Hello,

We sell electronics kits to hobby flyers, and they keep asking for a small quadcopter that they can afford to crash. Please design one with its speed controllers, motors and landing legs, so that it flies once a battery is fitted. We expect to sell 3,000 a year. It is a cheap product, so cost matters a great deal.

It flies on our three-cell lithium polymer pack: 11.1 V, 1,800 mAh, 160 g, 34 mm wide, 22 mm thick and about 100 mm long, with an XT60 plug. Changing it must need no tools. The pack must stay put at 3 g, and pushing or pulling the plug takes up to 30 N. The craft also carries our 5 V flight board, which is 70 mm square with four M3 holes on a 45 mm square. Its gyroscope dislikes vibration. A satellite receiver with a compass (35 mm square, 17 g), a radio receiver and a telemetry radio go on as well.

Ready to fly, it should weigh no more than 500 g, lift at least twice its weight at full throttle and hover for 8 minutes. With the propellers turning it must stay inside a 350 mm square, and it should stand no taller than 80 mm. People will fly it in dry weather, up to 40 °C. A blade that hits the grass must not cost a motor. Some buyers will fit small motors of their own, and all solder must be lead-free.

We are a small electronics workshop. Our people solder well by hand, but we have no metal frame shop, and we can't pay for a mould for any part longer than about 170 mm.

Regards

## Design

**What the frame has to carry**

The craft comes to 291 g equipped, and 451 g with the pack. That is 4.4 N, or 1.1 N a rotor in hover. Full thrust is estimated at 2.7 N a rotor. On a fresh pack with no throttle limit it would be 3.4 N, so the arms are sized for 3.4 N. The pack at 3 g pulls 0.16 × 9.81 × 3 = 4.7 N, taken as 5 N. The battery plug adds 30 N either way.

"Upper" and "lower" below mean as flown. The craft is drawn on its back, resting on the O-rings over its propeller hubs.

**1. The largest propeller that fits the square**

Large, slow propellers hover on the least power. Two 178 mm (7 inch) discs side by side with an 8 mm gap need 178 + 178 + 8 = 364 mm, which is over the limit. Two 127 mm discs fit, but ideal hover power rises by 152/127, about 20%. I take 152 mm propellers with the motors on a 160 mm square. That makes 312 mm overall and leaves 8 mm between tips.

**2. One circuit board as frame and wiring**

A frame moulded in one piece would be as large as this board, 188 mm square, which is over the mould limit. It would also still need a power board and its wiring. A circuit board does both jobs, and soldering to it is what this workshop does well.

The main board is FR4, 1.6 mm thick, with an 80 mm hub, four arms and four motor pads. Its 70 µm copper takes the battery current to each arm. Minus lies in four sectors on the lower face, separated by the plus tracks. Four wire jumpers on the upper face join the sectors.

**3. Ribs, because a flat arm is too soft**

At the hub's rim an arm is 19.1 mm wide, with a second moment of 19.1 × 1.6³/12 = 6.5 mm⁴. Even if it kept that width, 3.4 N at the motor 74 mm away would bend it 3.5 mm (FR4 at 20 GPa). Doubling the board to 3.2 mm gives only 52 mm⁴ and doubles its mass.

Two upright FR4 ribs, 1.6 mm thick and 12.4 mm high, give about 508 mm⁴. Just beyond the inner forks the stress is 3.4 × 72.9 × 6.2/508 = 3 MPa. If the glue carried nothing, one prong would take 1.7 × 74/11.6 = 11 N at its tip and 11 × 13/7.3 = 20 MPa at its root, still low for FR4, which breaks at about 340 MPa in bending. Each rib is forked at both ends to straddle hub and motor pad, and a tab on the arm enters its window. Glue fills the 1.9 mm slots.

**4. Direct drive**

| Per rotor | Needed | Available |
|---|---|---|
| Torque, hover | 0.012 N m at 8,100 rpm | 0.02 N m rated |
| Torque, full throttle | 0.029 N m at 12,600 rpm | 0.03 N m peak |
| Power, full throttle | 11.1 V × 4.5 A = 50 W | 55 W peak |
| Controller current | 4.5 A | 10 A |

A bought 1806 outrunner of 1,400 rpm/V should do this without a reducer. Thrust pulls the shaft's washer and circlip against the lower bearing. The flight board must limit the motor to 11.1 V, because a fresh pack would otherwise overload it. Full throttle is for bursts.

Neighbouring rotors turn opposite ways to cancel their torque, so there are right and left propellers. The pads' slots take M2 screws on 16 to 19 mm circles, and M3 holes take three-lug mounts for buyers' own motors.

**5. A propeller that lets go**

A nut on the shaft would pass a blade strike straight to the motor. Here the propeller sits on a short coned spigot, and an O-ring stretched from two screws holds it down. Four strands of 2.2 mm cord at a quarter stretch pull about 4 × 3.8 mm² × 5.5 MPa × 0.25 = 21 N, against 2.7 N of thrust. The hub should slip at about 0.1 N m, over three times the motor's peak.

**6. Battery between the legs**

The pack hangs under the hub in a strap that runs round two rails. Each rail is clamped between 8 mm spacers and 25 mm nylon legs on the 45 mm pattern. The rails are 37.4 mm apart, so the 34 mm pack lies between them and bears on the strap. The strap is hook-and-loop, 1.5 mm thick and 16 mm wide, to stay clear of the signal leads between hub and rails. It is glued to the rails' upper faces, and its ends close by hand over the pack. From those faces to the feet there are 26.6 mm: 22 mm of pack and 3 mm of overlapped strap leave 1.6 mm. A rail is 7.1 mm wide at its narrowest. With 2.5 N on the middle 16 mm of its 45 mm span it sees 2.5 × (45/4 − 16/8) ÷ 3.03 = 8 MPa, which leaves room for the strap's own tension.

The XT60 lies flat beyond the rim, mouth outward and 28 mm above the feet, so the craft stands on its legs while plugged in. The plug's back meets the rim after 0.1 mm and takes the push: 30 N on even 1 mm of the 1.6 mm edge is 19 MPa, and nylon yields above 40. An M3 steel screw takes the pull, which bends the module's board by 30 × 4.8 ÷ 4.27 = 34 MPa.

**7. Controllers in the wash**

Each controller, a 24 × 17.5 mm circuit board in a clear sleeve, sits on its arm under the propeller disc, which begins 37 mm from the centre. A 5 mm foam pad holds its board 1 mm clear of the ribs.

- 14 AWG leads run from the power module to the hub, and 20 AWG from the hub to each controller.
- Three motor leads of 1.2 mm pass through a 5 × 3 mm slot to pads beside the controller's phase wires.
- Signal leads pass through the 24 mm centre hole to keyed outputs on the flight board.
- The power module alone supplies 5 V to the flight electronics.

**8. A quiet place for gyroscope and compass**

Flight board, satellite plate and receiver weigh about 47 g together. They float on four stacks of two foam rings. At a foam modulus of 0.1 MPa the stiffness is 0.1 × 503/8 = 6.3 N/mm, which gives 58 Hz against 135 Hz from the rotors in hover. The satellite receiver sits above on a copper-backed plate, with its compass 26 mm from the hub's copper.

**Making at 3,000 a year**

- Main board: etched, drilled and routed. Inside corners get 0.6 mm router reliefs.
- Ribs, rails and satellite plate: FR4, routed from panels.
- Controller boards: FR4, etched, placed and reflowed.
- Jumpers: tinned copper wire, bent.
- Propellers: PA6-GF30, injection moulded. At 152 mm they are within the mould limit. Hubs are drafted 1.5° both ways from the blades.
- Propeller mounts: aluminium 6061-T6, turned, cross drilled and tapped.
- Labels, tape pads and damping rings: die cut.
- Bought: motors, flight electronics, power module, nylon hardware, screws, O-rings, battery straps, capacitors, sleeves and signal plugs.

**Assembly and service**

1. Push the ribs on sideways and glue them. Solder the jumpers.
2. Wire and sleeve the controllers, tape them down, and solder their supply and phase wires.
3. Screw on the power module and solder its leads. Pass the signal leads through the centre hole.
4. Glue the strap round the two rails. Fit stack screws, spacers, rails and legs.
5. Screw on the motors and solder their leads, two of them crossed on the left-propeller arms.
6. Build up the flight board group on the bench and stick it to the hub. Plug in the signal leads.
7. Tape on the radios and plug in the remaining leads.
8. Check each motor's direction, then fit mounts, propellers and O-rings.

A propeller changes by unhooking its O-ring. A leg unscrews and leaves the spacer locked. A motor needs four screws and three solder joints, and its propeller mount moved across.

**Check against the brief**

| Target | Verdict |
|---|---|
| 350 mm square | Met: 312 mm |
| 80 mm high | Met: 69 mm |
| 500 g | Not shown yet: 451 g estimated, without the fuse; weigh the first article |
| Twice its weight in thrust | To be tested; 10.8/4.4 = 2.45 estimated |
| 8 minutes' hover | To be tested; 80% of 1.8 Ah at 8 A gives 10.8 |
| Pack fit, tool-free change | Met: 34 mm between rails 37.4 mm apart; the strap closes by hand |
| Pack at 3 g | Rails met: 8 MPa of 340; the strap's grip along the pack to be tested |
| Plug, 30 N | Met at screw and rim: 34 MPa of 340 in FR4; module's soldered legs to be tested |
| Flight board, 70 mm square | Holes met: 45 mm square. Corners missed: drawn cut by 14 mm, but square ones reach 49.5 mm out and hit the radios, which begin at 42 mm; both radios must move out at least 8 mm |
| Low vibration | To be tested |
| 40 °C | To be tested |
| Blade strike | To be tested |
| Other motors | Mounting met for M2 screws on 16 to 19 mm circles; the propeller mount needs a 3 mm shaft, and others a new bore, not drawn yet |
| Lead-free | Met for our own joints, tinning and paste: SAC305; to be confirmed for bought modules |
| Low cost | Not costed; parts and labour must be priced before release |

Weak spots, all still open:

- Cooling depends on the propellers' wash. Measure controllers and motors on the first article, along with the controllers' gate and supply currents.
- Full throttle leaves only 3% of motor torque in hand. If the motor runs over, lower the throttle limit: twice the weight needs only 0.024 N m.
- Battery current may disturb the compass by about 10 µT. The flight board has to correct for it; the workshop must confirm that its board can, and that it can limit the motors' voltage.
- There is no fuse, since a blown one would drop the craft. But a crash that shorts the hub's copper could then set the pack alight, so before release the plus lead from power module to hub must get a fuse that carries the 4 × 4.5 = 18 A of full throttle and blows only on a short, to be tested on the first article. The model still lacks this fuse, so the need is missed. Its rating has to be worked out, and room for it: the lead is only about 30 mm long and lies in the 8 mm between hub and flight board, among the signal leads.
- The feet stand on only a 45 mm square, so a sideways landing can tip it. It needs a wider stance, not drawn yet.
- A broken arm means a new main board. The board's price and the arm's strength in a crash must be worked out.

design.py (build123d, millimetres) builds the pieces and their assembly, and ends with product, the parts list, where each made piece names the folder of its shop programs. Its other words: bodies: what moves as one, the first standing still; joins: how the copies of a body hold; joints: a tree, each at 0 in the pose drawn; flexible: thin and springy; cables: drawn only; order: each copy with the way it comes from, and how far; show: about six seconds of the product at work; in_place: wound, tied or threaded where it sits; carries: the load of its use; yearly: how many are made in a year; spec: the ratings, loads, sizes and flows of such a product; drives: what moves each axis; tools: tool points with their payload; balances: it walks, flies, swims or balances. Part 1 of 2:

FILE: design.py
"""Micro quadcopter whose hub, arms and motor pads are one circuit board. It lies on its back, legs up."""

import math

from build123d import *


# ---- Main board. On an arm, u runs outward from the centre and v across it.
BOARD_T = 1.6
HUB_D = 80
HUB_HOLE_D = 24
STACK_PITCH = 45  # standard 45 x 45 flight board pattern, M3
M3_HOLE = 3.2
MOTOR_PITCH = 160  # from motor to motor along a side
ARM_ANGLES = (135, 45, 315, 225)  # arms 1 to 4
STACK_R = STACK_PITCH / math.sqrt(2)
MOTOR_R = MOTOR_PITCH / math.sqrt(2)
ARM_TAPER = 4  # degrees a side
ROUTER_R = 0.6  # inside corners and reliefs
PAD_HALF = 10.3
PAD_NECK_U = 93.4
PAD_SHOULDER = ((94, 7.3), (98.5, 9.1), (104, PAD_HALF))
PAD_NOSE = ((124.8, PAD_HALF), (127.4, 0))
PAD_CORNER_R = 6
PAD_HOLE_D = 7.2  # clears the motor's shaft end and clip
LOBE_R = 12.4  # three-lug motor mounts
LOBE_D = 7.6
INNER_HOLE_R = 12
MOTOR_SLOT_R, MOTOR_SLOT_L, MOTOR_SLOT_W = 8.75, 5.2, 2.3  # M2 motor mounts on 16 and 19 mm
WIRE_SLOT_U, WIRE_SLOT_L, WIRE_SLOT_W = 92.3, 5, 3
PHASE_PAD_U = (84.8, 88.6)  # controller's wires, motor's wires
PHASE_PAD_L, PHASE_PAD_W, PHASE_PITCH = 3.2, 2.4, 4
BATTERY_ARM = ARM_ANGLES[3]
BATTERY_PADS = {"plus": (17.4, 5), "minus": (17.4, -5)}
BATTERY_HOLE_D = 2.3  # 14 AWG
FEED_PADS = {"plus": (36.4, 7), "minus": (36.4, -7)}  # plated holes under the controller, soldered from the far face
FEED_HOLE_D = 1.3  # 20 AWG
JUMPER_U, JUMPER_V = 24, (-3, 12)
JUMPER_D, JUMPER_HOLE_D = 1.2, 1.5
JUMPER_SPAN, JUMPER_BEND_R = JUMPER_V[1] - JUMPER_V[0], 1.5 * JUMPER_D
JUMPER_LEG = JUMPER_BEND_R + BOARD_T
BEAD_D, BEAD_H = 2.6, 0.9  # solder on the pads

# ---- Ribs. s runs along a rib from its inner tip; heights count from the board's face. The far half mirrors the near one
RIB_T = 1.6
RIB_L = 72.6
RIB_ROOT = (27.3, 10.35)  # u, v of the inner face at the tip
RIB_TIP_H, RIB_CREST, RIB_MID, RIB_END_H = 2.4, (9, 5.4), (39, 4.7), 2.4
RIB_SLOT_W = BOARD_T + 0.3  # takes the laminate's and the router's scatter; glue fills it
RIB_WEB = (13, 64.6)  # between the two forks
TAB_S, TAB_L, WINDOW_L = 39, 12, 14.4
BITE_D, BITE_PITCH, BITE_DEPTH = 1, 1.2, 0.25  # where a piece broke out of its panel

# ---- Rails and nylon hardware (M3)
RAIL_W, RAIL_T = 7.6, 1.6
STRAP_W, STRAP_T, STRAP_LAP = 16, 1.5, 30  # hook-and-loop; its ends overlap on the battery
PACK_W, PACK_T = 34, 22
HEX_AF, SPACER_L, LEG_L = 6, 8, 25
LEG_TAPPED = 10  # from each end
STACK_SCREW_L = 20  # from the far face through hub, spacer and rail, 8.8 into the leg
POST_L, BOARD_SCREW_L = 6, 12  # through flight board, post and satellite plate
NUT_AF, NUT_H = 5.5, 2.4

# ---- Speed controller. x runs outward from the board's middle; z = 0 is its underside.
ESC_L, ESC_W, ESC_T = 24, 17.5, 1.2
ESC_U = 53.5
ESC_PHASE_X, ESC_PHASE_PITCH = 10, 4
ESC_PLUS_PAD, ESC_MINUS_PAD = (-10, 7.2), (-10, -6.8)  # plus on top, minus underneath
ESC_SIGNAL_PAD = (-10.6, 1.3)
ESC_CAP_PAD = (-11, 5.1)  # minus on top, plus underneath
CAP_D, CAP_L, CAP_X, CAP_LEAD_D = 5, 11, -14.8, 0.5
SLEEVE_WALL = 0.2
SLEEVE_FLOOR = -1.2  # shrunk onto the six power transistors, which bear on the tape through it
SLEEVE_HALF = ESC_W / 2 - 0.04  # shrunk onto the board's edges
# Inside of the sleeve: x, half width, roof, floor, half width at the floor. It bulges over the wires' ends.
SLEEVE_BODY = ((-17.6, SLEEVE_HALF, 4.4, -2.2, 8.5), (-9, SLEEVE_HALF, 4.4, -2.2, 8.5), (-6.2, SLEEVE_HALF, 4.4, SLEEVE_FLOOR, 7.4),
               (-2, SLEEVE_HALF, 4.4, SLEEVE_FLOOR, 7.2), (6.2, SLEEVE_HALF, 3.8, SLEEVE_FLOOR, 7), (9, SLEEVE_HALF, 3.8, -2, 7), (12.1, SLEEVE_HALF, 3.8, -2, 7))
SLEEVE_NECK = (SLEEVE_BODY[-1], (13.4, 6.2, 2.6, -2.1, 5), (15.6, 4.7, 1.7, -2.2, 3.7), (18.6, 4.2, 1.3, -2.3, 3.3), (22, 4, 1.2, -2.4, 3.2))
LABEL_X, LABEL_W, LABEL_L, LABEL_T = -7.2, 10.2, 15, 0.1
TAPE_W, TAPE_T, TAPE_R = 12, 5, 1.5  # a square of double-sided foam; it holds a controller 1 mm over the ribs, with room to be pressed on
PLUG_L, PLUG_W, PLUG_T, PLUG_KEY, PIN_PITCH = 14, 7.8, 2.6, 0.7, 2.54  # three-way servo plug, keyed by two bevels
PIN_W, PIN_GRIP = 0.64, 0.02

# ---- Motor: 1806 outrunner, nine teeth, twelve magnets. z runs from its mounting face toward the propeller
MOTOR_D, MOTOR_BASE_H, MOTOR_BOLT_R = 23, 3, 8
SHAFT_D, SHAFT_PLAY, SHAFT_Z = 3, 0.01, (-0.6, 24.5)
BEARING_D, BEARING_H = 6, 2.5  # MR63ZZ
INNER_RING_D, BALL_CIRCLE_D, BALL_D, BALLS, SHIELD_T = 3.9, 4.4, 0.8, 8, 0.2
TUBE_D, TUBE_TOP = 8, 12
BEARING_Z = (1.2, TUBE_TOP - BEARING_H)
STATOR_D, STATOR_Z, STATOR_H, TEETH = 18, 5.5, 6, 9
AIR_GAP, MAGNET_T, MAGNETS = 0.25, 1.45, 12
RING_BORE = STATOR_D + 2 * (AIR_GAP + MAGNET_T)
RING_Z = (3.6, 13)
BELL_TOP = 16.5
WASHER_T, CLIP_T, CLIP_GROOVE_D = 0.3, 0.4, 2.3

# ---- Breakaway mount and 6 x 3 inch propeller
COLLAR_D, COLLAR_H = 10, 8
SPIGOT_PLAY, SPIGOT_LAND, SPIGOT_H, SPIGOT_TIP_D = 0.05, 1, 2.5, 4
MOUNT_CHAMFER = 0.3
MOUNT_THREAD_L, SHOULDER_D, SHOULDER_L = 4, 3, 3  # M2 shoulder screw: its tip meets the shaft with the shoulder 0.5 off the collar
PROP_D, PROP_HUB_D, PROP_HUB_H, PROP_HUB_R, PROP_BORE = 152, 11, 6, 1.5, 5
PROP_DRAFT = 1.5
BLADE_Z, BLADE_EDGE = 2.5, 0.7
# radius, width in plan, thickness, blade angle (76 mm pitch from 32 mm outward)
BLADE = ((3.5, 7, 2.6, 0), (9, 7.4, 2.5, 10), (16, 10, 2.2, 22), (24, 13, 1.9, 24), (32, 14.6, 1.7, 21), (42, 14.6, 1.5, 16),
         (52, 13.2, 1.4, 13), (61, 11, 1.3, 11), (68, 8.6, 1.2, 10), (73, 5.8, 1.1, 9.5), (PROP_D / 2, 2.6, 1, 9))
CORD_D = 2.2  # the O-ring's 2.5 mm cord, stretched by a quarter
HANDS = (1, -1, 1, -1)  # 1: anticlockwise, seen from above in flight
PARKED = (-5, 5, 5, -5)  # blade angle to the arm

# ---- Flight electronics, all on the far face
FC_W, FC_T, FC_CORNER, FC_CORNER_R = 70, 1.6, 14, 12
RING_D, RING_HOLE_D, RING_T, RING_LAYERS = 14, 6, 4, 2  # damping foam round each stack screw's head
CHIP_W, CHIP_H = 14, 1.2
SHROUD_L, SHROUD_WALL, SHROUD_PLAY, HEADER_L = 4.5, 0.6, 0.1, 3  # the four motor outputs, on the face toward the hub
PLUGS = ((FC_W / 2, -7.4, 180), (8, -17.5, 90), (-10, FC_W / 2, 270), (FC_W / 2, 10, 180))
SOCKET_L, SOCKET_W, SOCKET_H, SOCKET_R = 4.5, 7, 4.2, 28  # 1.25 mm pitch, side entry
PLUG_GRIP = 0.04
SOCKETS = {"receiver": (180, -10), "telemetry": (0, -10), "satellite": (270, 0), "power": (180, 0)}  # side it faces, place along that side
RECEIVER, TELEMETRY, MODULE_U, MODULE_TAPE_PITCH = (32, 14, 6), (32, 14, 7), 58, 18
ANTENNA_D, ANTENNA_L = 6.4, 17
SMA_D, SMA_PITCH, SMA_L, SMA_NUT_AF, SMA_NUT_L = 6.35, 0.706, 4.5, 8, 7  # SMA connector, 1/4-36
SMA_SEAT = Plane((TELEMETRY[0] / 2, 0, -TELEMETRY[2] / 2), x_dir=(0, 1, 0), z_dir=(1, 0, 0))
PLATE_W, PLATE_T = 53, 1.6
GPS_W, GPS_H, GPS_TAPE_PITCH, PATCH_W = 35, 8, 18, 25
COMPASS_W, COMPASS_H, COMPASS_AT = 3, 0.9, (15, 15)  # in the corner farthest from the battery's feed

# ---- Power module, on the hub's far face. x runs outward from the spare hole that it is screwed to
SENSOR_X, SENSOR_W, SENSOR_T = (-8, 20), 13, 1.6
SENSOR_HEAD_L, SENSOR_HEAD_W = 11, 17  # its wider end, beyond the rim, carries the plug
SENSOR_NUT_D, SENSOR_NUT_H, SENSOR_SCREW_L = 6, 3, 6
XT60_L, XT60_W, XT60_T, XT60_PITCH, XT60_PIN_D = 18.2, 15.6, 8, 7.2, 3.5  # XT60PW-M, the right-angle type for boards
XT60_MOUTH_L, XT60_HEEL = 8, 4
XT60_LEG_X, XT60_LEG_D, XT60_LEG_L, XT60_LEG_PLAY = 1.85, 2.6, 3, 0.1  # x from its back
XT60_TAB_X, XT60_TAB_L, XT60_TAB_T, XT60_TAB_PITCH = 7.85, 1.6, 0.5, 13.5
XT60_X = HUB_D / 2 - STACK_R + 0.1  # its back lies at the rim, and keeps the module from turning

# ---- Heights over the bench. The craft rests on the four O-rings.
PROP_Z = BELL_TOP + COLLAR_H
UNDER = PROP_Z + PROP_HUB_H + CORD_D  # the main board's far face
DECK = UNDER + BOARD_T  # its near face
ESC_Z = TAPE_T + SLEEVE_WALL - SLEEVE_FLOOR  # over the deck
FC_Z = UNDER - RING_LAYERS * RING_T
PLATE_Z = FC_Z - FC_T - POST_L - PLATE_T

UP, DOWN = [0, 0, 1], [0, 0, -1]
ON_Z = (Align.CENTER, Align.CENTER, Align.MIN)
UNDER_Z = (Align.CENTER, Align.CENTER, Align.MAX)


def turned(x, y, degrees):
    a = math.radians(degrees)
    return x * math.cos(a) - y * math.sin(a), x * math.sin(a) + y * math.cos(a)


def along_rib(s, out=0.0):
    """u, v of the point s along a rib's inner face and out from it."""
    du, dv = turned(s, out, -ARM_TAPER)
    return RIB_ROOT[0] + du, RIB_ROOT[1] + dv


def rib_s(u):
    return (u - RIB_ROOT[0]) / math.cos(math.radians(ARM_TAPER))


def arm_outline():
    """One arm with its tabs and motor pad, along +x."""
    tab = (TAB_S - TAB_L / 2, TAB_S + TAB_L / 2)
    neck = along_rib(rib_s(PAD_NECK_U))
    with BuildSketch() as half:
        with BuildLine():
            Polyline(PAD_SHOULDER[0], neck, along_rib(tab[1]), along_rib(tab[1], RIB_T), along_rib(tab[0], RIB_T), along_rib(tab[0]),
                     along_rib(0), (RIB_ROOT[0], 0), PAD_NOSE[1])
            FilletPolyline(PAD_NOSE[1], PAD_NOSE[0], PAD_SHOULDER[2], radius=PAD_CORNER_R)
            ThreePointArc(*PAD_SHOULDER)
        make_face()
        with Locations(neck, along_rib(tab[0] - ROUTER_R), along_rib(tab[1] + ROUTER_R)):
            Circle(ROUTER_R, mode=Mode.SUBTRACT)
    with BuildSketch() as arm:
        add(half.sketch)
        mirror(half.sketch, about=Plane.XZ)
        with Locations((MOTOR_R, 0)):
            with PolarLocations(LOBE_R, 3):
                Circle(LOBE_D / 2)
        lobes = arm.edges().filter_by(GeomType.CIRCLE).filter_by(lambda e: math.isclose(e.radius, LOBE_D / 2))
        fillet([v for v in lobes.vertices() if 1 < abs(v.Y) < PAD_HALF + 0.01], ROUTER_R)
        with Locations((MOTOR_R, 0)):
            Circle(PAD_HOLE_D / 2, mode=Mode.SUBTRACT)
            with PolarLocations(LOBE_R, 3):
                Circle(M3_HOLE / 2, mode=Mode.SUBTRACT)
            with Locations((-INNER_HOLE_R, 0)):
                Circle(M3_HOLE / 2, mode=Mode.SUBTRACT)
            with PolarLocations(MOTOR_SLOT_R, 4, 45):
                SlotOverall(MOTOR_SLOT_L, MOTOR_SLOT_W, mode=Mode.SUBTRACT)
        with Locations((WIRE_SLOT_U, 0)):
            SlotOverall(WIRE_SLOT_L, WIRE_SLOT_W, rotation=90, mode=Mode.SUBTRACT)
    return arm.sketch


def main_outline():
    """What the router and the unplated drills cut."""
    arm = arm_outline()
    with BuildSketch() as outline:
        Circle(HUB_D / 2)
        with PolarLocations(0, 4, 45):
            add(arm)
        fillet([v for v in outline.vertices() if abs(Vector(v).length - HUB_D / 2) < 1e-4 and min(abs(v.X), abs(v.Y)) > 1], ROUTER_R)
        Circle(HUB_HOLE_D / 2, mode=Mode.SUBTRACT)
        with PolarLocations(STACK_R, 8):
            Circle(M3_HOLE / 2, mode=Mode.SUBTRACT)
    return outline.sketch


def make_main_board():
    outline = main_outline()
    with BuildPart() as board:
        extrude(outline, BOARD_T, dir=(0, 0, 1))
        with Locations(*[turned(*pad, BATTERY_ARM) for pad in BATTERY_PADS.values()]):
            Hole(BATTERY_HOLE_D / 2)
        with Locations(*[turned(JUMPER_U, v, a) for a in ARM_ANGLES for v in JUMPER_V]):
            Hole(JUMPER_HOLE_D / 2)
        with Locations(*[turned(*pad, a) for a in ARM_ANGLES for pad in FEED_PADS.values()]):
            Hole(FEED_HOLE_D / 2)
    return board.part


def rib_outline():
    """Forked at both ends, to straddle hub and motor pad; the window takes the arm's tab."""
    tip, crest, mid, end = [(s, BOARD_T / 2 + h) for s, h in ((0, RIB_TIP_H), RIB_CREST, RIB_MID, (RIB_L, RIB_END_H))]
    with BuildSketch() as half:
        with BuildLine():
            back = ThreePointArc(crest, mid, end)
            TangentArc(crest, tip, tangent=-(back % 0))
            Polyline(tip, (0, 0), (RIB_L, 0), end)
        make_face()
        with Locations((mid[0], mid[1] + BITE_D / 2 - BITE_DEPTH)), GridLocations(BITE_PITCH, 0, 4, 1):
            Circle(BITE_D / 2, mode=Mode.SUBTRACT)
    with BuildSketch() as outline:
        add(half.sketch)
        mirror(half.sketch, about=Plane.XZ)
        with Locations((0, 0)):
            SlotOverall(2 * RIB_WEB[0], RIB_SLOT_W, mode=Mode.SUBTRACT)
        with Locations((RIB_L, 0)):
            SlotOverall(2 * (RIB_L - RIB_WEB[1]), RIB_SLOT_W, mode=Mode.SUBTRACT)
        with Locations((TAB_S, 0)):
            SlotOverall(WINDOW_L, RIB_SLOT_W, mode=Mode.SUBTRACT)
    return outline.sketch


def make_rib():
    outline = rib_outline()
    with BuildPart() as rib:
        extrude(outline, RIB_T, dir=(0, 0, 1))
    return rib.part


def rail_outline():
    """The battery strap runs round its outer edge."""
    with BuildSketch() as outline:
        SlotCenterToCenter(STACK_PITCH, RAIL_W, rotation=90)
        with GridLocations(0, STACK_PITCH, 1, 2):
            Circle(M3_HOLE / 2, mode=Mode.SUBTRACT)
        with GridLocations(RAIL_W + BITE_D - 2 * BITE_DEPTH, BITE_PITCH, 2, 4):
            Circle(BITE_D / 2, mode=Mode.SUBTRACT)
    return outline.sketch


def make_rail():
    outline = rail_outline()
    with BuildPart() as rail:
        extrude(outline, RAIL_T, dir=(0, 0, 1))
    return rail.part


def make_strap():
    """As closed over the battery; z = 0 is the rails' face toward the hub, which it is glued to."""
    edge = (STACK_PITCH + RAIL_W) / 2 + 0.1
    way = ((-edge, 0), (edge, 0), (edge, RAIL_T), (PACK_W / 2, PACK_T), (-PACK_W / 2, PACK_T), (-edge, RAIL_T))
    with BuildPart() as strap:
        with BuildSketch(Plane.XZ):
            Polygon(*way, align=None)
            offset(amount=STRAP_T)
            with Locations((0, PACK_T + STRAP_T)):
                Rectangle(STRAP_LAP, STRAP_T, align=(Align.CENTER, Align.MIN))
            Polygon(*way, align=None, mode=Mode.SUBTRACT)
        extrude(amount=STRAP_W / 2, both=True)
    return strap.part


def standoff(length, tapped):
    """M3 hexagon standoff on z = 0, tapped so deep from each end."""
    with BuildPart() as post:
        with BuildSketch():
            RegularPolygon(HEX_AF / 2, 6, major_radius=False)
        extrude(amount=length)
        with Locations((0, 0, 0), (0, 0, length - tapped)):
            Cylinder(1.5, tapped, align=ON_Z, mode=Mode.SUBTRACT)
    return post.part


def make_leg():
    return standoff(LEG_L, LEG_TAPPED)


def make_spacer():
    return standoff(SPACER_L, SPACER_L)


def make_post():
    return standoff(POST_L, POST_L)


def make_plate_nut():
    with BuildPart() as nut:
        with BuildSketch():
            RegularPolygon(NUT_AF / 2, 6, major_radius=False)
            Circle(1.5, mode=Mode.SUBTRACT)
        extrude(amount=NUT_H)
    return nut.part


def pan_screw(d, length, head_d, head_h):
    """ISO 7045 pan head screw with a cross recess."""
    with BuildPart() as screw:
        Cylinder(head_d / 2, head_h, align=ON_Z)
        fillet(screw.edges().sort_by(Axis.Z)[-1], head_h / 2)
        Cylinder(d / 2, length, align=UNDER_Z)
        chamfer(screw.edges().sort_by(Axis.Z)[0], 0.12 * d)
        with Locations((0, 0, head_h)), PolarLocations(0, 2, 0, 180):
            Box(head_d / 2, d / 4, head_h * 0.6, align=UNDER_Z, mode=Mode.SUBTRACT)
    return screw.part


def make_stack_screw():
    """Seats on its head. The spacer is run down on it and locks it, so that the leg can come off by itself"""
    return pan_screw(3, STACK_SCREW_L, 5.6, 2.4)


def make_board_screw():
    return pan_screw(3, BOARD_SCREW_L, 5.6, 2.4)


def make_sensor_screw():
    return pan_screw(3, SENSOR_SCREW_L, 5.6, 2.4)


def make_motor_screw():
    """Engages 2.4 mm of the motor's base and stops 0.6 short of its inner face"""
    return pan_screw(2, 4, 4, 1.6)


def make_mount_screw():
    """The O-ring hooks round its plain shoulder."""
    with BuildPart() as screw:
        add(pan_screw(2, SHOULDER_L + MOUNT_THREAD_L, 5, 2))
        Cylinder(SHOULDER_D / 2, SHOULDER_L, align=UNDER_Z)
    return screw.part


def make_jumper():
    """A wire link that carries minus across an arm's plus track, on the far face"""
    with BuildPart() as link:
        with BuildLine(Plane.XZ):
            FilletPolyline((0, JUMPER_LEG), (0, 0), (JUMPER_SPAN, 0), (JUMPER_SPAN, JUMPER_LEG), radius=JUMPER_BEND_R)
        with BuildSketch(Plane.XY.offset(JUMPER_LEG)):
            Circle(JUMPER_D / 2)
        sweep()
    return link.part


def make_round_bead():
    """Solder over the end of a wire that comes through the board."""
    with BuildPart() as bead:
        with BuildSketch(Plane.XZ):
            Ellipse(BEAD_D / 2, BEAD_H)
            Rectangle(BEAD_D, BEAD_D, align=(Align.MIN, Align.MIN), mode=Mode.INTERSECT)
        revolve(axis=Axis.Z)
    return bead.part


def make_pad_bead():
    """Solder on one of an arm's phase pads."""
    with BuildPart() as bead:
        with BuildSketch():
            RectangleRounded(PHASE_PAD_L, PHASE_PAD_W, BEAD_H)
        extrude(amount=BEAD_H)
        fillet(bead.edges().group_by(Axis.Z)[-1], 0.9 * BEAD_H)
    return bead.part


def esc_outline():
    with BuildSketch() as outline:
        RectangleRounded(ESC_L, ESC_W, 0.5)
    return outline.sketch


def make_esc_board():
    outline = esc_outline()
    with BuildPart() as board:
        extrude(outline, ESC_T)
    return board.part


def make_capacitor():
    """Radial electrolytic lying across the controller's supply end, one lead on each face; in the controller's frame."""
    with BuildPart() as can:
        with Locations(Pos(CAP_X, -1.2, ESC_T / 2) * Rot(90, 0, 0)):
            Cylinder(CAP_D / 2, CAP_L)
        fillet(can.edges().filter_by(GeomType.CIRCLE), 0.5)
        for z in (ESC_T + CAP_LEAD_D / 2, -CAP_LEAD_D / 2):
            with BuildLine(Plane.XY.offset(z)) as way:
                FilletPolyline((CAP_X, 0), (CAP_X, ESC_CAP_PAD[1]), (ESC_CAP_PAD[0] + 0.5, ESC_CAP_PAD[1]), radius=CAP_LEAD_D)
            with BuildSketch(Plane((CAP_X, 0, z), z_dir=(0, 1, 0))):
                Circle(CAP_LEAD_D / 2)
            sweep(path=way.line)
    return can.part


def sleeve_section(x, half, roof, floor, floor_half, grow):
    """Across the sleeve at x. It steps in under the board, to lie between the ribs."""
    side = [(floor_half - 0.4, floor), (floor_half + 0.2, -0.7), (half, -0.05), (half, roof - 0.3), (half - 0.4, roof)]
    with BuildSketch(Plane.YZ.offset(x)) as section:
        Polygon(*side, *[(-y, z) for y, z in reversed(side)], align=None)
        if grow:
            offset(amount=grow, kind=Kind.INTERSECTION)
    return section.sketch


def make_sleeve():
    """Clear heat-shrink tube as shrunk: over the controller, then close round the three phase wires."""
    with BuildPart() as sleeve:
        for grow, mode in ((SLEEVE_WALL, Mode.ADD), (0, Mode.SUBTRACT)):
            loft([sleeve_section(*row, grow) for row in SLEEVE_BODY], ruled=True, mode=mode)
            loft([sleeve_section(*row, grow) for row in SLEEVE_NECK], mode=mode)
    return sleeve.part


def make_label():
    with BuildPart() as label:
        with BuildSketch():
            Ellipse(LABEL_W / 2, LABEL_L / 2)
        extrude(amount=LABEL_T)
    return label.part


def make_tape():
    with BuildPart() as tape:
        with BuildSketch():
            RectangleRounded(TAPE_W, TAPE_W, TAPE_R)
        extrude(amount=TAPE_T)
    return tape.part


def plug_section(grow):
    """Across a servo plug at its mouth, with the two bevels that key it."""
    with BuildSketch(Plane.YZ) as section:
        Rectangle(PLUG_W, PLUG_T)
        chamfer(section.vertices().group_by(Axis.Y)[0], PLUG_KEY)
        if grow:
            offset(amount=grow, kind=Kind.INTERSECTION)
    return section.sketch


def make_signal_plug():
    """Its mouth is at x = 0 and faces +x; the windows and latches hold the crimped contacts."""
    section = plug_section(0)
    with BuildPart() as plug:
        extrude(section, PLUG_L, dir=(-1, 0, 0))
        with GridLocations(0, PIN_PITCH, 1, 3):
            with Locations((-3, 0, 0)):
                Box(6, PIN_W - PIN_GRIP, PIN_W - PIN_GRIP, mode=Mode.SUBTRACT)
            with Locations((-6.2, 0, PLUG_T / 2)):
                Box(2, 1.6, 0.8, align=UNDER_Z, mode=Mode.SUBTRACT)
            with Locations((-9, 0.7, PLUG_T / 2), (-9, -0.7, PLUG_T / 2)):
                Box(4, 0.2, 0.5, align=UNDER_Z, mode=Mode.SUBTRACT)
            with Locations((-PLUG_L + 1, 0, 0)):
                Box(2, 1.8, 1.6, mode=Mode.SUBTRACT)
    return plug.part


def make_signal_contact():
    """The spring of a crimped contact, in its window."""
    with BuildPart() as contact:
        with Locations((-6.2, 0, PLUG_T / 2 - 0.8)):
            Box(2, 1.1, 0.5, align=ON_Z)
    return contact.part


def make_output_header():
    """A motor output of the flight board, in its plug's frame. The shroud takes the plug one way only.

    It has pins for pulse and ground; the middle way is empty, so that the controller's 5 V goes nowhere
    """
    room, skin = plug_section(SHROUD_PLAY), SHROUD_PLAY + SHROUD_WALL
    with BuildPart() as header:
        with Locations((SHROUD_WALL, 0, 0)):
            Box(SHROUD_L + SHROUD_WALL, PLUG_W + 2 * skin, PLUG_T + 2 * skin, align=(Align.MAX, Align.CENTER, Align.CENTER))
        with Locations((0, 0, -PLUG_T / 2 - skin)):
            Box(HEADER_L, 2.5 * PIN_PITCH, PLUG_T, align=(Align.MIN, Align.CENTER, Align.MIN))
        extrude(room, SHROUD_L, dir=(-1, 0, 0), mode=Mode.SUBTRACT)
        chamfer(header.faces().sort_by(Axis.X)[0].inner_wires()[0].edges(), 0.3)
        with GridLocations(0, 2 * PIN_PITCH, 1, 2):
            Box(SHROUD_L, PIN_W, PIN_W, align=(Align.MAX, Align.CENTER, Align.CENTER))
    return header.part


def make_motor_base():
    with BuildPart() as base:
        Cylinder(MOTOR_D / 2, MOTOR_BASE_H, align=ON_Z)
        chamfer(base.edges().sort_by(Axis.Z)[0], 1.2)
        Cylinder(TUBE_D / 2, TUBE_TOP, align=ON_Z)
        Cylinder(TUBE_D / 2 + 0.5, STATOR_Z, align=ON_Z)
        Cylinder(BEARING_D / 2 - 0.4, TUBE_TOP, align=ON_Z, mode=Mode.SUBTRACT)
        Cylinder(BEARING_D / 2, BEARING_Z[0] + BEARING_H, align=ON_Z, mode=Mode.SUBTRACT)
        with Locations((0, 0, BEARING_Z[1])):
            Cylinder(BEARING_D / 2, BEARING_H, align=ON_Z, mode=Mode.SUBTRACT)
        with PolarLocations(MOTOR_BOLT_R, 4, 45):
            Hole(1)
        with BuildSketch():  # cooling windows
            with PolarLocations(7.4, 4):
                SlotOverall(6, 3.4, rotation=90)
        extrude(amount=MOTOR_BASE_H, mode=Mode.SUBTRACT)
        with Locations((-9.5, 0, 0.8)):  # way out for the leads
            Box(5, 5, MOTOR_BASE_H, align=ON_Z, mode=Mode.SUBTRACT)
    return base.part


def make_motor_stator():
    with BuildPart() as stack:
        with BuildSketch(Plane.XY.offset(STATOR_Z)):
            Circle(STATOR_D / 2)
            Circle(STATOR_D / 2 - 0.8, mode=Mode.SUBTRACT)
            with PolarLocations(STATOR_D / 2, TEETH, 180 / TEETH):
                Rectangle(3, 1.4, mode=Mode.SUBTRACT)
            with PolarLocations(6.5, TEETH):
                Rectangle(4, 1.6)
            Circle(TUBE_D / 2 + 1)
            Circle(TUBE_D / 2, mode=Mode.SUBTRACT)
        extrude(amount=STATOR_H)
    return stack.part


def make_motor_winding():
    """Nine coils and the wires that link them."""
    with BuildPart() as coil:
        with BuildSketch(Plane((5.1, 0, STATOR_Z + STATOR_H / 2), x_dir=(0, 1, 0), z_dir=(1, 0, 0))):
            RectangleRounded(3.5, STATOR_H + 2.4, 1.2)
            Rectangle(1.6, STATOR_H, mode=Mode.SUBTRACT)
        extrude(amount=2.8)
    with BuildPart() as winding:
        with PolarLocations(0, TEETH):
            add(coil.part)
        with Locations((0, 0, STATOR_Z - 1.6)):
            Cylinder(6.4, 0.8, align=ON_Z)
            Cylinder(5.4, 0.8, align=ON_Z, mode=Mode.SUBTRACT)
    return winding.part


def ring(outside, bore, height, z=0.0):
    with BuildPart() as tube:
        with BuildSketch(Plane.XY.offset(z)):
            Circle(outside / 2)
            Circle(bore / 2, mode=Mode.SUBTRACT)
        extrude(amount=height)
    return tube.part


def make_bearing_outer():
    """Outer ring with its two shields."""
    with BuildPart() as outer:
        add(ring(BEARING_D, INNER_RING_D + 0.1, BEARING_H))
        add(ring(BALL_CIRCLE_D + BALL_D + 0.02, INNER_RING_D, BEARING_H - 2 * SHIELD_T, SHIELD_T), mode=Mode.SUBTRACT)
    return outer.part


def make_bearing_inner():
    """Inner ring with its balls."""
    with BuildPart() as inner:
        add(ring(INNER_RING_D, SHAFT_D - SHAFT_PLAY, BEARING_H))
        with Locations((0, 0, BEARING_H / 2)), PolarLocations(BALL_CIRCLE_D / 2, BALLS, 20):
            Sphere(BALL_D / 2)
    return inner.part


def make_motor_shaft():
    with BuildPart() as shaft:
        with Locations((0, 0, SHAFT_Z[0])):
            Cylinder((SHAFT_D - SHAFT_PLAY) / 2, SHAFT_Z[1] - SHAFT_Z[0], align=ON_Z)
        chamfer(shaft.edges().filter_by(GeomType.CIRCLE), 0.3)
        add(ring(SHAFT_D, CLIP_GROOVE_D, CLIP_T, BEARING_Z[0] - WASHER_T - CLIP_T), mode=Mode.SUBTRACT)
    return shaft.part


def make_motor_washer():
    return ring(INNER_RING_D, SHAFT_D, WASHER_T, BEARING_Z[0] - WASHER_T)


def make_motor_clip():
    with BuildPart() as clip:
        add(ring(5, CLIP_GROOVE_D, CLIP_T, BEARING_Z[0] - WASHER_T - CLIP_T))
        Box(5, 1.8, 2 * BEARING_Z[0], align=(Align.MIN, Align.CENTER, Align.MIN), mode=Mode.SUBTRACT)
    return clip.part


def make_motor_bell():
    r, top, bore = MOTOR_D / 2, RING_Z[1], (SHAFT_D - SHAFT_PLAY) / 2
    with BuildPart() as bell:
        with BuildSketch(Plane.XZ):
            Polygon((bore, TUBE_TOP), (INNER_RING_D / 2, TUBE_TOP), (INNER_RING_D / 2, 12.6), (3.5, 13), (3.5, 14.6), (9.6, 13.6), (9.9, top - 0.8), (RING_BORE / 2, top - 0.8),
                    (RING_BORE / 2, top), (r, top), (r, top + 0.8), (10.2, 15), (4, 16), (4, BELL_TOP), (bore, BELL_TOP), align=None)
        revolve(axis=Axis.Z)
        with PolarLocations(7, 6):
            Hole(2.2, 2 * BELL_TOP)
    return bell.part


def make_motor_ring():
    return ring(MOTOR_D, RING_BORE, RING_Z[1] - RING_Z[0], RING_Z[0])


def make_motor_magnets():
    """Twelve magnets in their comb."""
    with BuildPart() as magnets:
        add(ring(RING_BORE, STATOR_D + 2 * AIR_GAP, STATOR_H + 1.2, STATOR_Z - 0.5))
        with Locations((0, 0, STATOR_Z + STATOR_H + 0.3)), PolarLocations(RING_BORE / 2, MAGNETS):
            Box(4, 1.2, STATOR_H + 1, align=UNDER_Z, mode=Mode.SUBTRACT)
    return magnets.part


def make_prop_mount():
    """Two screws bear on the shaft and carry the O-ring. The spigot's land centres the propeller; its cone lets the hub tip off in a crash."""
    with BuildPart() as mount:
        Cylinder(COLLAR_D / 2, COLLAR_H, align=ON_Z)
        chamfer(mount.edges().filter_by(GeomType.CIRCLE), MOUNT_CHAMFER)
        Cylinder((PROP_BORE - SPIGOT_PLAY) / 2, COLLAR_H + SPIGOT_LAND, align=ON_Z)
        with Locations((0, 0, COLLAR_H + SPIGOT_LAND)):
            Cone((PROP_BORE - SPIGOT_PLAY) / 2, SPIGOT_TIP_D / 2, SPIGOT_H - SPIGOT_LAND, align=ON_Z)
        Hole(SHAFT_D / 2)
        chamfer(mount.edges().filter_by(GeomType.CIRCLE).group_by(SortBy.RADIUS)[0], 0.2)
        with Locations(Plane((0, 0, COLLAR_H / 2), z_dir=(0, 1, 0))):
            Hole(1)
    return mount.part


def blade_section(r, width, thickness, angle):
    """A flat-bottomed aerofoil with blunt edges; the leading edge is at +y."""
    slope = math.tan(math.radians(angle))
    crown = thickness - BLADE_EDGE
    at = lambda share, lift: (share * width, BLADE_Z + share * width * slope + lift)
    with BuildSketch(Plane.YZ.offset(r)) as section:
        with BuildLine():
            Spline(*[at(share, BLADE_EDGE / 2 + crown * lift) for share, lift in ((-0.5, 0), (-0.2, 0.62), (0.15, 1), (0.38, 0.68), (0.5, 0))])
            Polyline(at(0.5, BLADE_EDGE / 2), at(0.5, -BLADE_EDGE / 2), at(-0.5, -BLADE_EDGE / 2), at(-0.5, BLADE_EDGE / 2))
        make_face()
    return section.sketch


def make_right_propeller():
    """Gated in the middle of its bore, so that both blades fill alike. The bore is then reamed, and the blades are balanced on it."""
    r, band, lean = PROP_HUB_D / 2, 0.6, math.tan(math.radians(PROP_DRAFT))
    with BuildPart() as blade:
        loft([blade_section(*row) for row in BLADE])
    with BuildPart() as propeller:
        with BuildSketch(Plane.XZ) as hub:
            Polygon((PROP_BORE / 2, 0), (r - (BLADE_Z - band) * lean, 0), (r, BLADE_Z - band), (r, BLADE_Z + band),
                    (r - (PROP_HUB_H - BLADE_Z - band) * lean, PROP_HUB_H), (PROP_BORE / 2, PROP_HUB_H), align=None)
            fillet(hub.vertices().group_by(Axis.Y)[-1].sort_by(Axis.X)[-1], PROP_HUB_R)
        revolve(axis=Axis.Z)
        with PolarLocations(0, 2):
            add(blade.part)
    return propeller.part


def make_left_propeller():
    right = make_right_propeller()
    with BuildPart() as propeller:
        add(mirror(right, about=Plane.XZ, mode=Mode.PRIVATE))
    return propeller.part


def make_o_ring():
    """As stretched: under one screw's shoulder, twice across the hub, under the other; in the mount's frame.

    Its four strands pull the hub onto the collar with about 21 N, against 2.7 N of thrust. The rubber on the hub and the hub on the
    collar then hold about 0.1 N m against the motor's 0.03, and slip when a blade strikes.
    """
    x, low, top, bend = (SHOULDER_D + CORD_D) / 2, COLLAR_H / 2, COLLAR_H + PROP_HUB_H + CORD_D / 2, PROP_HUB_R + CORD_D / 2
    y = (COLLAR_D + CORD_D) / 2
    with BuildPart() as cord:
        with BuildLine() as way:
            for side in (1, -1):
                FilletPolyline((side * x, -y, low), (side * x, -y, top), (side * x, y, top), (side * x, y, low), radius=bend)
                ThreePointArc((-x, side * y, low), (0, side * y, low - x), (x, side * y, low))
        path = way.wire()
        with BuildSketch(Plane(path @ 0, z_dir=path % 0)):
            Circle(CORD_D / 2)
        sweep(path=path)
    return cord.part


def make_damping_ring():
    """Soft foam, adhesive on both faces.

    Flight board, plate and satellite receiver, 47 g, float on 500 mm2 of it at 0.1 MPa: 6.3 N/mm and 58 Hz. That passes under a quarter of the
    rotors' 135 Hz in hover and a twelfth of their 210 Hz at full speed. In a crash the screws' heads meet inside it after 3.2 mm.
    """
    return ring(RING_D, RING_HOLE_D, RING_T)


def make_flight_board():
    """z = 0 is the face that lies on the damping rings."""
    with BuildPart() as board:
        with BuildSketch() as outline:
            Rectangle(FC_W, FC_W)
            chamfer(outline.vertices(), FC_CORNER)
            fillet(outline.vertices(), FC_CORNER_R)
            with GridLocations(STACK_PITCH, STACK_PITCH, 2, 2):
                Circle(M3_HOLE / 2, mode=Mode.SUBTRACT)
        extrude(amount=-FC_T)
    return board.part


def plate_outline():
    with BuildSketch() as outline:
        RectangleRounded(PLATE_W, PLATE_W, (PLATE_W - STACK_PITCH) / 2)
        with GridLocations(STACK_PITCH, STACK_PITCH, 2, 2):
            Circle(M3_HOLE / 2, mode=Mode.SUBTRACT)
    return outline.sketch


def make_satellite_plate():
    """Carries the satellite receiver clear of the flight board's chips; its copper screens the antenna from them."""
    outline = plate_outline()
    with BuildPart() as plate:
        extrude(outline, PLATE_T)
    return plate.part


def block(length, width, height, radius):
    with BuildPart() as body:
        with BuildSketch():
            RectangleRounded(length, width, radius)
        extrude(amount=-height)
    return body.part


def make_flight_processor():
    return block(CHIP_W, CHIP_W, CHIP_H, 0.3)


def make_flight_sensor():
    """Gyroscope, accelerometer or barometer."""
    return block(4, 4, 1, 0.2)


def make_flight_socket():
    """Its mouth is at x = 0 and faces +x."""
    with BuildPart() as socket:
        Box(SOCKET_L, SOCKET_W, SOCKET_H, align=(Align.MAX, Align.CENTER, Align.MAX))
        with Locations((0, 0, -SOCKET_H / 2)):
            Box(2 * (SOCKET_L - 1), SOCKET_W - 1.2, SOCKET_H - 1.6, mode=Mode.SUBTRACT)
        with Locations((0, 1, -SOCKET_H + 0.8)):  # keyway
            Box(2 * (SOCKET_L - 1), 1, 0.8, mode=Mode.SUBTRACT)
    return socket.part


def make_lead_plug():
    with BuildPart() as plug:
        with Locations((1 - SOCKET_L, 0, -SOCKET_H / 2)):
            Box(SOCKET_L + 1, SOCKET_W - 1.2 + PLUG_GRIP, SOCKET_H - 1.6, align=(Align.MIN, Align.CENTER, Align.CENTER))
        with Locations((1 - SOCKET_L, 1, -SOCKET_H + 0.8)):  # key
            Box(SOCKET_L + 1, 1, 0.8, align=(Align.MIN, Align.CENTER, Align.CENTER))
    return plug.part


def make_usb_socket():
    with BuildPart() as shell:
        with BuildSketch(Plane((0, 0, -1.4), x_dir=(0, 1, 0), z_dir=(1, 0, 0))):
            RectangleRounded(7.5, 2.8, 0.8)
        extrude(amount=-5)
        with BuildSketch(Plane((0, 0, -1.4), x_dir=(0, 1, 0), z_dir=(1, 0, 0))):
            RectangleRounded(6.9, 1.9, 0.5)  # USB micro-B
        extrude(amount=-4, mode=Mode.SUBTRACT)
    return shell.part


def make_receiver():
    return block(*RECEIVER, 1.5)


def make_telemetry_radio():
    with BuildPart() as radio:
        add(block(*TELEMETRY, 1.5))
        with BuildSketch(SMA_SEAT):
            Circle(SMA_D / 2)
        extrude(amount=SMA_L)
    return radio.part


def make_antenna():
    """The radio's stub antenna on its SMA nut."""
    with BuildPart() as antenna:
        Cylinder(ANTENNA_D / 2, ANTENNA_L, align=ON_Z)
        fillet(antenna.edges().sort_by(Axis.Z)[-1], 2)
        with BuildSketch():
            RegularPolygon(SMA_NUT_AF / 2, 6, major_radius=False)
        extrude(amount=SMA_NUT_L)
        Cylinder(SMA_D / 2, SMA_L + 1.2, align=ON_Z, mode=Mode.SUBTRACT)
    return antenna.part


def make_satellite_receiver():
    with BuildPart() as module:
        add(block(GPS_W, GPS_W, GPS_H / 2, 2))
        with BuildSketch(Plane.XY.offset(-GPS_H / 2)):  # patch antenna
            RectangleRounded(PATCH_W, PATCH_W, 2.5)
        extrude(amount=-GPS_H / 2)
    return module.part


def make_compass():
    """The craft's only compass, on the satellite receiver's board, 26 mm from the hub's copper and 55 mm from the power module.

    The battery current makes about 4 uT there in hover and 10 uT at full throttle, a fifth of the earth's field;
    the flight board takes that off in step with the current that it measures.
    """
    return block(COMPASS_W, COMPASS_W, COMPASS_H, 0.2)


def xt60_legs(play):
    """Across the plug's two contact legs and its two holding tabs."""
    with BuildSketch() as legs:
        with Locations((XT60_LEG_X, 0)), GridLocations(0, XT60_PITCH, 1, 2):
            Circle((XT60_LEG_D + play) / 2)
        with Locations((XT60_TAB_X, 0)), GridLocations(0, XT60_TAB_PITCH, 1, 2):
            SlotOverall(XT60_TAB_L + play, XT60_TAB_T + play)
    return legs.sketch


def make_current_sensor():
    """The power module's board; z = 0 is its bare back, which lies on the hub."""
    holes = Pos(XT60_X, 0) * xt60_legs(XT60_LEG_PLAY)
    with BuildPart() as module:
        with Locations((sum(SENSOR_X) / 2, 0, 0)):
            add(block(SENSOR_X[1] - SENSOR_X[0], SENSOR_W, SENSOR_T, 1.5))
        with Locations((SENSOR_X[1] - SENSOR_HEAD_L / 2, 0, 0)):
            add(block(SENSOR_HEAD_L, SENSOR_HEAD_W, SENSOR_T, 1.5))
        with Locations((0, 0, -SENSOR_T)):
            Cylinder(SENSOR_NUT_D / 2, SENSOR_NUT_H, align=UNDER_Z)  # M3 press nut
            with Locations((5, 4.6)):
                Box(6.3, 3.2, 0.8, align=UNDER_Z)  # shunt
            with Locations((5.5, -4.2)):
                Box(4, 4, 3, align=UNDER_Z)  # the regulator's coil
        Hole(1.5)
        extrude(holes, SENSOR_T, dir=(0, 0, -1), mode=Mode.SUBTRACT)
    return module.part


def make_battery_plug():
    """XT60, male, lying on z = 0; its back is at x = 0 and its mouth faces +x."""
    legs = Pos(0, 0, -XT60_LEG_L) * xt60_legs(0)
    with BuildPart() as plug:
        with BuildSketch(Plane((0, 0, XT60_T / 2), x_dir=(0, 1, 0), z_dir=(1, 0, 0))) as shell:
            Rectangle(XT60_W, XT60_T)
            chamfer(shell.vertices().group_by(Axis.X)[0], 2.4)
        extrude(amount=XT60_L)
        with BuildSketch() as plan:
            Rectangle(XT60_L, XT60_W, align=(Align.MIN, Align.CENTER))
            chamfer(plan.vertices().group_by(Axis.X)[0], XT60_HEEL)
        extrude(amount=XT60_T, mode=Mode.INTERSECT)
        floor = Plane((XT60_L - XT60_MOUTH_L, 0, XT60_T / 2), x_dir=(0, 1, 0), z_dir=(1, 0, 0))
        with BuildSketch(floor):
            add(shell.sketch_local)
            offset(amount=-0.8, kind=Kind.INTERSECTION)
        extrude(amount=XT60_MOUTH_L, mode=Mode.SUBTRACT)
        with BuildSketch(floor):
            with GridLocations(XT60_PITCH, 0, 2, 1):
                Circle(XT60_PIN_D / 2)
        extrude(amount=XT60_MOUTH_L - 1)
        extrude(legs, XT60_LEG_L + XT60_T / 2, dir=(0, 0, 1))
    return plug.part


# ---- Places
FLIP = Rot(180, 0, 0)
ARMS = [Pos(0, 0, DECK) * Rot(0, 0, a) for a in ARM_ANGLES]
ESCS = [arm * Pos(ESC_U, 0, ESC_Z) for arm in ARMS]
MOTORS = [arm * Pos(MOTOR_R, 0, -BOARD_T) * FLIP for arm in ARMS]
MOUNTS = [motor * Rot(0, 0, parked) * Pos(0, 0, BELL_TOP) for motor, parked in zip(MOTORS, PARKED)]
STACKS = [Pos(*turned(STACK_R, 0, a)) for a in ARM_ANGLES]
RIBS = [arm * Plane((RIB_ROOT[0], side * RIB_ROOT[1], -BOARD_T / 2), x_dir=turned(1, 0, -side * ARM_TAPER) + (0,),
                    z_dir=turned(0, side, -side * ARM_TAPER) + (0,)).location for arm in ARMS for side in (1, -1)]
SIGNAL_PLUGS = [Pos(x, y, FC_Z + SHROUD_WALL + SHROUD_PLAY + PLUG_T / 2) * Rot(0, 0, heading) for x, y, heading in PLUGS]
FC_FACE = Pos(0, 0, FC_Z - FC_T)
FC_SOCKETS = {name: FC_FACE * Rot(0, 0, side) * Pos(SOCKET_R, place) for name, (side, place) in SOCKETS.items()}
RECEIVER_AT, TELEMETRY_AT = [ARMS[i] * Pos(MODULE_U, 0, -BOARD_T - TAPE_T) for i in (0, 2)]
GPS_AT = Pos(0, 0, PLATE_Z - TAPE_T)
SENSOR_AT = Pos(-STACK_R, 0, UNDER) * Rot(0, 0, 180)
XT60_AT = SENSOR_AT * Pos(XT60_X, 0)

if __name__ == "__main__":
    rib, rail, leg, spacer, post, nut, jumper = make_rib(), make_rail(), make_leg(), make_spacer(), make_post(), make_plate_nut(), make_jumper()
    esc, capacitor, sleeve, label, tape = make_esc_board(), make_capacitor(), make_sleeve(), make_label(), make_tape()
    signal_plug, contact, header = make_signal_plug(), make_signal_contact(), make_output_header()
    base, stator, winding, shaft = make_motor_base(), make_motor_stator(), make_motor_winding(), make_motor_shaft()
    bell, flux_ring, magnets, washer, clip = make_motor_bell(), make_motor_ring(), make_motor_magnets(), make_motor_washer(), make_motor_clip()
    outer, inner, round_bead, pad_bead = make_bearing_outer(), make_bearing_inner(), make_round_bead(), make_pad_bead()
    mount, right, left, o_ring = make_prop_mount(), make_right_propeller(), make_left_propeller(), make_o_ring()
    stack_screw, board_screw, motor_screw, mount_screw = make_stack_screw(), make_board_screw(), make_motor_screw(), make_mount_screw()
    sensor, socket, lead_plug, damping_ring = make_flight_sensor(), make_flight_socket(), make_lead_plug(), make_damping_ring()
    assembly = Compound(children=[
        Pos(0, 0, UNDER) * make_main_board(),  # Main board-1
        *[at * rib for at in RIBS],  # Rib
        *[arm * Pos(JUMPER_U, JUMPER_V[0], -JUMPER_LEG) * Rot(0, 0, 90) * jumper for arm in ARMS],  # Jumper
        *[arm * Pos(JUMPER_U, v) * round_bead for arm in ARMS for v in JUMPER_V],  # Round solder bead
        *[ARMS[3] * Pos(*pad) * round_bead for pad in BATTERY_PADS.values()],  # Round solder bead
        *[arm * Pos(*pad, -BOARD_T) * FLIP * round_bead for arm in ARMS for pad in FEED_PADS.values()],  # Round solder bead
        *[arm * Pos(u, k * PHASE_PITCH) * pad_bead for arm in ARMS for u in PHASE_PAD_U for k in (-1, 0, 1)],  # Pad solder bead
        *[at * Pos(0, 0, DECK) * spacer for at in STACKS],  # Spacer
        *[Pos(side * STACK_PITCH / 2, 0, DECK + SPACER_L) * rail for side in (-1, 1)],  # Rail
        *[at * Pos(0, 0, DECK + SPACER_L + RAIL_T) * leg for at in STACKS],  # Leg
        Pos(0, 0, DECK + SPACER_L) * make_strap(),  # Strap-1
        *[at * esc for at in ESCS],  # Controller board
        *[at * capacitor for at in ESCS],  # Capacitor
        *[at * sleeve for at in ESCS],  # Sleeve
        *[at * Pos(LABEL_X, 0, SLEEVE_BODY[0][2] + SLEEVE_WALL) * label for at in ESCS],  # Label
        *[arm * Pos(ESC_U, 0) * tape for arm in ARMS],  # Tape pad
        *[at * spot * tape for at in (RECEIVER_AT, TELEMETRY_AT) for spot in GridLocations(MODULE_TAPE_PITCH, 0, 2, 1)],  # Tape pad
        *[GPS_AT * spot * tape for spot in GridLocations(GPS_TAPE_PITCH, GPS_TAPE_PITCH, 2, 2)],  # Tape pad
        *[at * signal_plug for at in SIGNAL_PLUGS],  # Signal plug
        *[at * Pos(0, way * PIN_PITCH) * contact for at in SIGNAL_PLUGS for way in (-1, 0, 1)],  # Signal contact
        *[at * header for at in SIGNAL_PLUGS],  # Output header
        *[at * base for at in MOTORS],  # Motor base
        *[at * stator for at in MOTORS],  # Motor stator
        *[at * winding for at in MOTORS],  # Motor winding

        *[at * Pos(0, 0, z) * outer for at in MOTORS for z in BEARING_Z],  # Bearing outer ring
        *[at * Pos(0, 0, z) * inner for at in MOTORS for z in BEARING_Z],  # Bearing inner ring
        *[at * shaft for at in MOTORS],  # Motor shaft
        *[at * washer for at in MOTORS],  # Motor washer
        *[at * clip for at in MOTORS],  # Motor clip
        *[at * bell for at in MOTORS],  # Motor bell
        *[at * flux_ring for at in MOTORS],  # Motor flux ring
        *[at * magnets for at in MOTORS],  # Motor magnets
        *[arm * Pos(MOTOR_R, 0) * Pos(*turned(MOTOR_BOLT_R, 0, 45 + 90 * k)) * motor_screw for arm in ARMS for k in range(4)],  # Motor screw
        *[at * mount for at in MOUNTS],  # Propeller mount
        *[at * Pos(0, side * ((SHAFT_D - SHAFT_PLAY) / 2 + MOUNT_THREAD_L + SHOULDER_L), COLLAR_H / 2) * Rot(-90 * side, 0, 0) * mount_screw for at in MOUNTS for side in (1, -1)],  # Mount screw
        *[at * Pos(0, 0, COLLAR_H) * right for at in MOUNTS[0::2]],  # Right propeller
        *[at * Pos(0, 0, COLLAR_H) * left for at in MOUNTS[1::2]],  # Left propeller
        *[at * o_ring for at in MOUNTS],  # O-ring
        *[at * Pos(0, 0, UNDER) * FLIP * stack_screw for at in STACKS],  # Stack screw
        *[at * Pos(0, 0, FC_Z + layer * RING_T) * damping_ring for layer in range(RING_LAYERS) for at in STACKS],  # Damping ring
        Pos(0, 0, FC_Z) * make_flight_board(),  # Flight board-1
        FC_FACE * make_flight_processor(),  # Flight processor-1
        *[FC_FACE * Pos(x, 12) * sensor for x in (-6, 0, 6)],  # Flight sensor
        *[at * socket for at in FC_SOCKETS.values()],  # Flight socket
        *[at * lead_plug for at in FC_SOCKETS.values()],  # Lead plug
        FC_FACE * Rot(0, 0, 90) * Pos(FC_W / 2, -10) * make_usb_socket(),  # USB socket-1
        *[at * Pos(0, 0, FC_Z) * board_screw for at in STACKS],  # Board screw
        *[at * Pos(0, 0, PLATE_Z + PLATE_T) * post for at in STACKS],  # Post
        Pos(0, 0, PLATE_Z) * make_satellite_plate(),  # Satellite plate-1
        *[at * Pos(0, 0, PLATE_Z) * FLIP * nut for at in STACKS],  # Plate nut
        RECEIVER_AT * make_receiver(),  # Receiver-1
        TELEMETRY_AT * make_telemetry_radio(),  # Telemetry radio-1
        TELEMETRY_AT * SMA_SEAT.location * make_antenna(),  # Antenna-1
        GPS_AT * make_satellite_receiver(),  # Satellite receiver-1
        GPS_AT * Pos(*COMPASS_AT, -GPS_H / 2) * make_compass(),  # Compass-1
        SENSOR_AT * make_current_sensor(),  # Current sensor-1
        SENSOR_AT * Pos(0, 0, BOARD_T) * make_sensor_screw(),  # Sensor screw-1
        XT60_AT * make_battery_plug(),  # Battery plug-1
    ])


# ---- Cables
SIGNAL_D, PHASE_D, FEED_D, MOTOR_LEAD_D, BATTERY_D, THIN_D = 1.2, 1.8, 2, 1.2, 3.4, 1.1
RED, BLACK, WHITE = "#c4262e rubber", "black rubber", "white plastic"
# Middle of each signal lead across the hub: x, y, height over the deck, roll of the ribbon
SIGNAL_WAYS = (
    ((-27.9, 20.3, 7.4, 50), (-24.4, 16, 6.1, 30), (-18, 12.7, 5.2, 0), (-11.9, 8, 4.4, 0), (-7.6, 0.8, 1.2, 0), (-4.2, -5.7, -1.6, 0), (0, -10.6, -2.7, 0),
     (7.4, -12.2, -3, 0), (15.6, -7.4, -5, 0), (24, -1.8, -6.4, 0)),
    ((27.9, 20.3, 7.4, 50), (24.6, 16.4, 5.9, 30), (19.2, 12.4, 4.4, 10), (11.5, 7.1, 3, 10), (3.3, 0.4, 1.4, 30), (0.8, -3.6, -2.2, 45), (-0.8, -8.2, -6, 55)),
    ((27.9, -20.3, 7.2, 60), (23.6, -17, 5.4, 110), (17.5, -17.8, 4.6, 160), (9.8, -18.4, 4, 150), (1.6, -16.3, 3.5, 100), (-5, -10.9, 3, 90), (-8.8, -3.1, -0.6, 110),
     (-10.4, 4.4, -3.8, 130), (-8.6, 14, -5, 80), (-4.6, 24.6, -6, 20)),
    ((-27.9, -20.3, 7.4, 55), (-25.2, -11.1, 5, 90), (-23, 0.2, 3, 90), (-18.1, 7.4, 2, 90), (-10.9, 10.8, 2, 90), (-1.7, 8.2, 1, 90), (5.9, 4.6, -2.6, 70),
     (12.4, 3.2, -4, 30), (24, 3.1, -6, 0)),
)
# Each lead then runs out beside its plug to a half turn into the tail: x, y, z in the plug's frame, roll
DIPPED = ((1, 6.9, 0.6, 0), (-6.5, 6.6, -1.6, 0), (-PLUG_L, 4.4, -6, 0))
SIGNAL_ENDS = ([(x, -y, z, roll) for x, y, z, roll in DIPPED], ((1, 8.8, 0.6, 90), (-PLUG_L, 9.4, 0.4, 90)), DIPPED, DIPPED)


def point(place, x, y, z):
    return (place * Pos(x, y, z)).position


def outward(place, x=0.0, y=0.0, z=0.0):
    return [round(c, 4) for c in point(place, x, y, z) - point(place, 0, 0, 0)]


def cable(d, finish, points, leaves=None, arrives=None):
    """A smooth wire through the points, with the way it leaves the first and arrives at the last."""
    points = [Vector(p) for p in points]
    ends = [Vector(leaves or points[1] - points[0]), Vector(arrives or points[-1] - points[-2])]
    way = Edge.make_spline(points, [end.normalized() for end in ends], scale=False)
    count = max(8, math.ceil(way.length / 3.5))
    return {"d": d, "finish": finish, "through": [["frame", [round(c, 2) for c in way @ (k / count)], [round(c, 3) for c in way % (k / count)]] for k in range(count + 1)]}


def half_turn(start, end, way):
    """Points on the half circle from start to end that bulges that way."""
    bend = ThreePointArc(start, (start + end) / 2 + Vector(way) * (start - end).length / 2, end)
    return [bend @ (k / 4) for k in range(5)]


def signal_lead(i):
    """White, red and black side by side: from a controller's pads over its capacitor, under the rail and through the hub to its plug."""
    x, y = ESC_SIGNAL_PAD
    over_cap = (ESC_T + CAP_D + SIGNAL_D) / 2
    aside = math.copysign(1, turned(*SIGNAL_WAYS[i][0][:2], -ARM_ANGLES[i])[1])  # the side on which it passes the spacer
    spine = [(point(ESCS[i], x + 0.5, y, ESC_T + SIGNAL_D / 2), 0), (point(ESCS[i], CAP_X, (y + 4 * aside) / 2, over_cap), 0), (point(ESCS[i], -17.4, 4.2 * aside, over_cap - 0.4), 10)]
    spine += [(Vector(x, y, DECK + h), roll) for x, y, h, roll in SIGNAL_WAYS[i]]
    spine += [(point(SIGNAL_PLUGS[i], x, y, z), roll) for x, y, z, roll in SIGNAL_ENDS[i]]
    wires = []
    for finish, side in ((WHITE, 1), (RED, 0), (BLACK, -1)):
        points = []
        for k, (p, roll) in enumerate(spine):
            ahead = (spine[min(k + 1, len(spine) - 1)][0] - spine[max(k - 1, 0)][0]).normalized()
            right = ahead.cross(Vector(0, 0, 1)).normalized()
            across = right * math.cos(math.radians(roll)) + right.cross(ahead) * math.sin(math.radians(roll))
            points.append(p + across * side * SIGNAL_D)
        loop = half_turn(points.pop(), point(SIGNAL_PLUGS[i], -PLUG_L, side * PIN_PITCH, 0), outward(SIGNAL_PLUGS[i], x=-1))
        wires.append(cable(SIGNAL_D, finish, [*points, *loop], outward(ESCS[i], x=-1, z=1.2), outward(SIGNAL_PLUGS[i], x=1)))
    return wires


def arm_wires(i):
    """Supply to the controller, its three phases to the arm's pads, and the motor's leads through the slot to the pads beside them.

    A supply wire's bared end is bent down into its hole. A motor with a left propeller has two leads crossed, and so turns the other way.
    """
    arm, esc, wires = ARMS[i], ESCS[i], []
    inward, out = outward(arm, x=-1), outward(arm, x=1)
    for pole, finish, (x, y), z in (("plus", RED, ESC_PLUS_PAD, ESC_T + FEED_D / 2), ("minus", BLACK, ESC_MINUS_PAD, -FEED_D / 2)):
        u, v = FEED_PADS[pole]
        edge = math.copysign(ESC_W / 2 - FEED_D / 2, v)  # past the capacitor's end, then half a turn down to the hub
        top, foot = point(arm, u - 1.2, edge, ESC_Z + max(z, ESC_T)), point(arm, u - 1.2, (v + edge) / 2, FEED_D / 2 + 0.1)
        points = [point(esc, x, y, z), point(esc, CAP_X + 1.5, edge, max(z, -0.5)), *half_turn(top, foot, outward(arm, x=-0.96, y=math.copysign(0.28, v))),
                  point(arm, u + 0.6, (v + edge) / 2, FEED_D / 2 + 0.1)]
        wires.append(cable(FEED_D, finish, points, inward, out))
    for k in (-1, 0, 1):
        v, z = k * PHASE_PITCH, -PHASE_D / 2
        wires.append(cable(PHASE_D, BLACK, [point(esc, ESC_PHASE_X, k * ESC_PHASE_PITCH, z), point(esc, 16.4, k * 2, z), point(esc, 21.5, k * 1.9, z - 0.2),
                                            point(arm, 79.6, v * 0.8, 2.4), point(arm, PHASE_PAD_U[0] - 1, v, PHASE_D / 2 + 0.1)]))
        lead = {0: 1, 1: 0}.get(k, k) if HANDS[i] < 0 else k  # which of the motor's leads comes to this pad
        start, flat, over = lead * MOTOR_LEAD_D, k * MOTOR_LEAD_D, MOTOR_LEAD_D if k > lead else 0
        wires.append(cable(MOTOR_LEAD_D, BLACK, [point(MOTORS[i], -6.4, -start, 3.4), point(MOTORS[i], -MOTOR_D / 2, -start, 2.6 - over),
                                                 point(arm, WIRE_SLOT_U + 3.4, flat, -4.2 + over * 0.7), point(arm, WIRE_SLOT_U + 0.1, flat, -BOARD_T / 2),
                                                 point(arm, PHASE_PAD_U[1] + 1.2, v * 0.55, 1.6), point(arm, PHASE_PAD_U[1] - 1.2, v * 0.85, 1.5)]))
    return wires
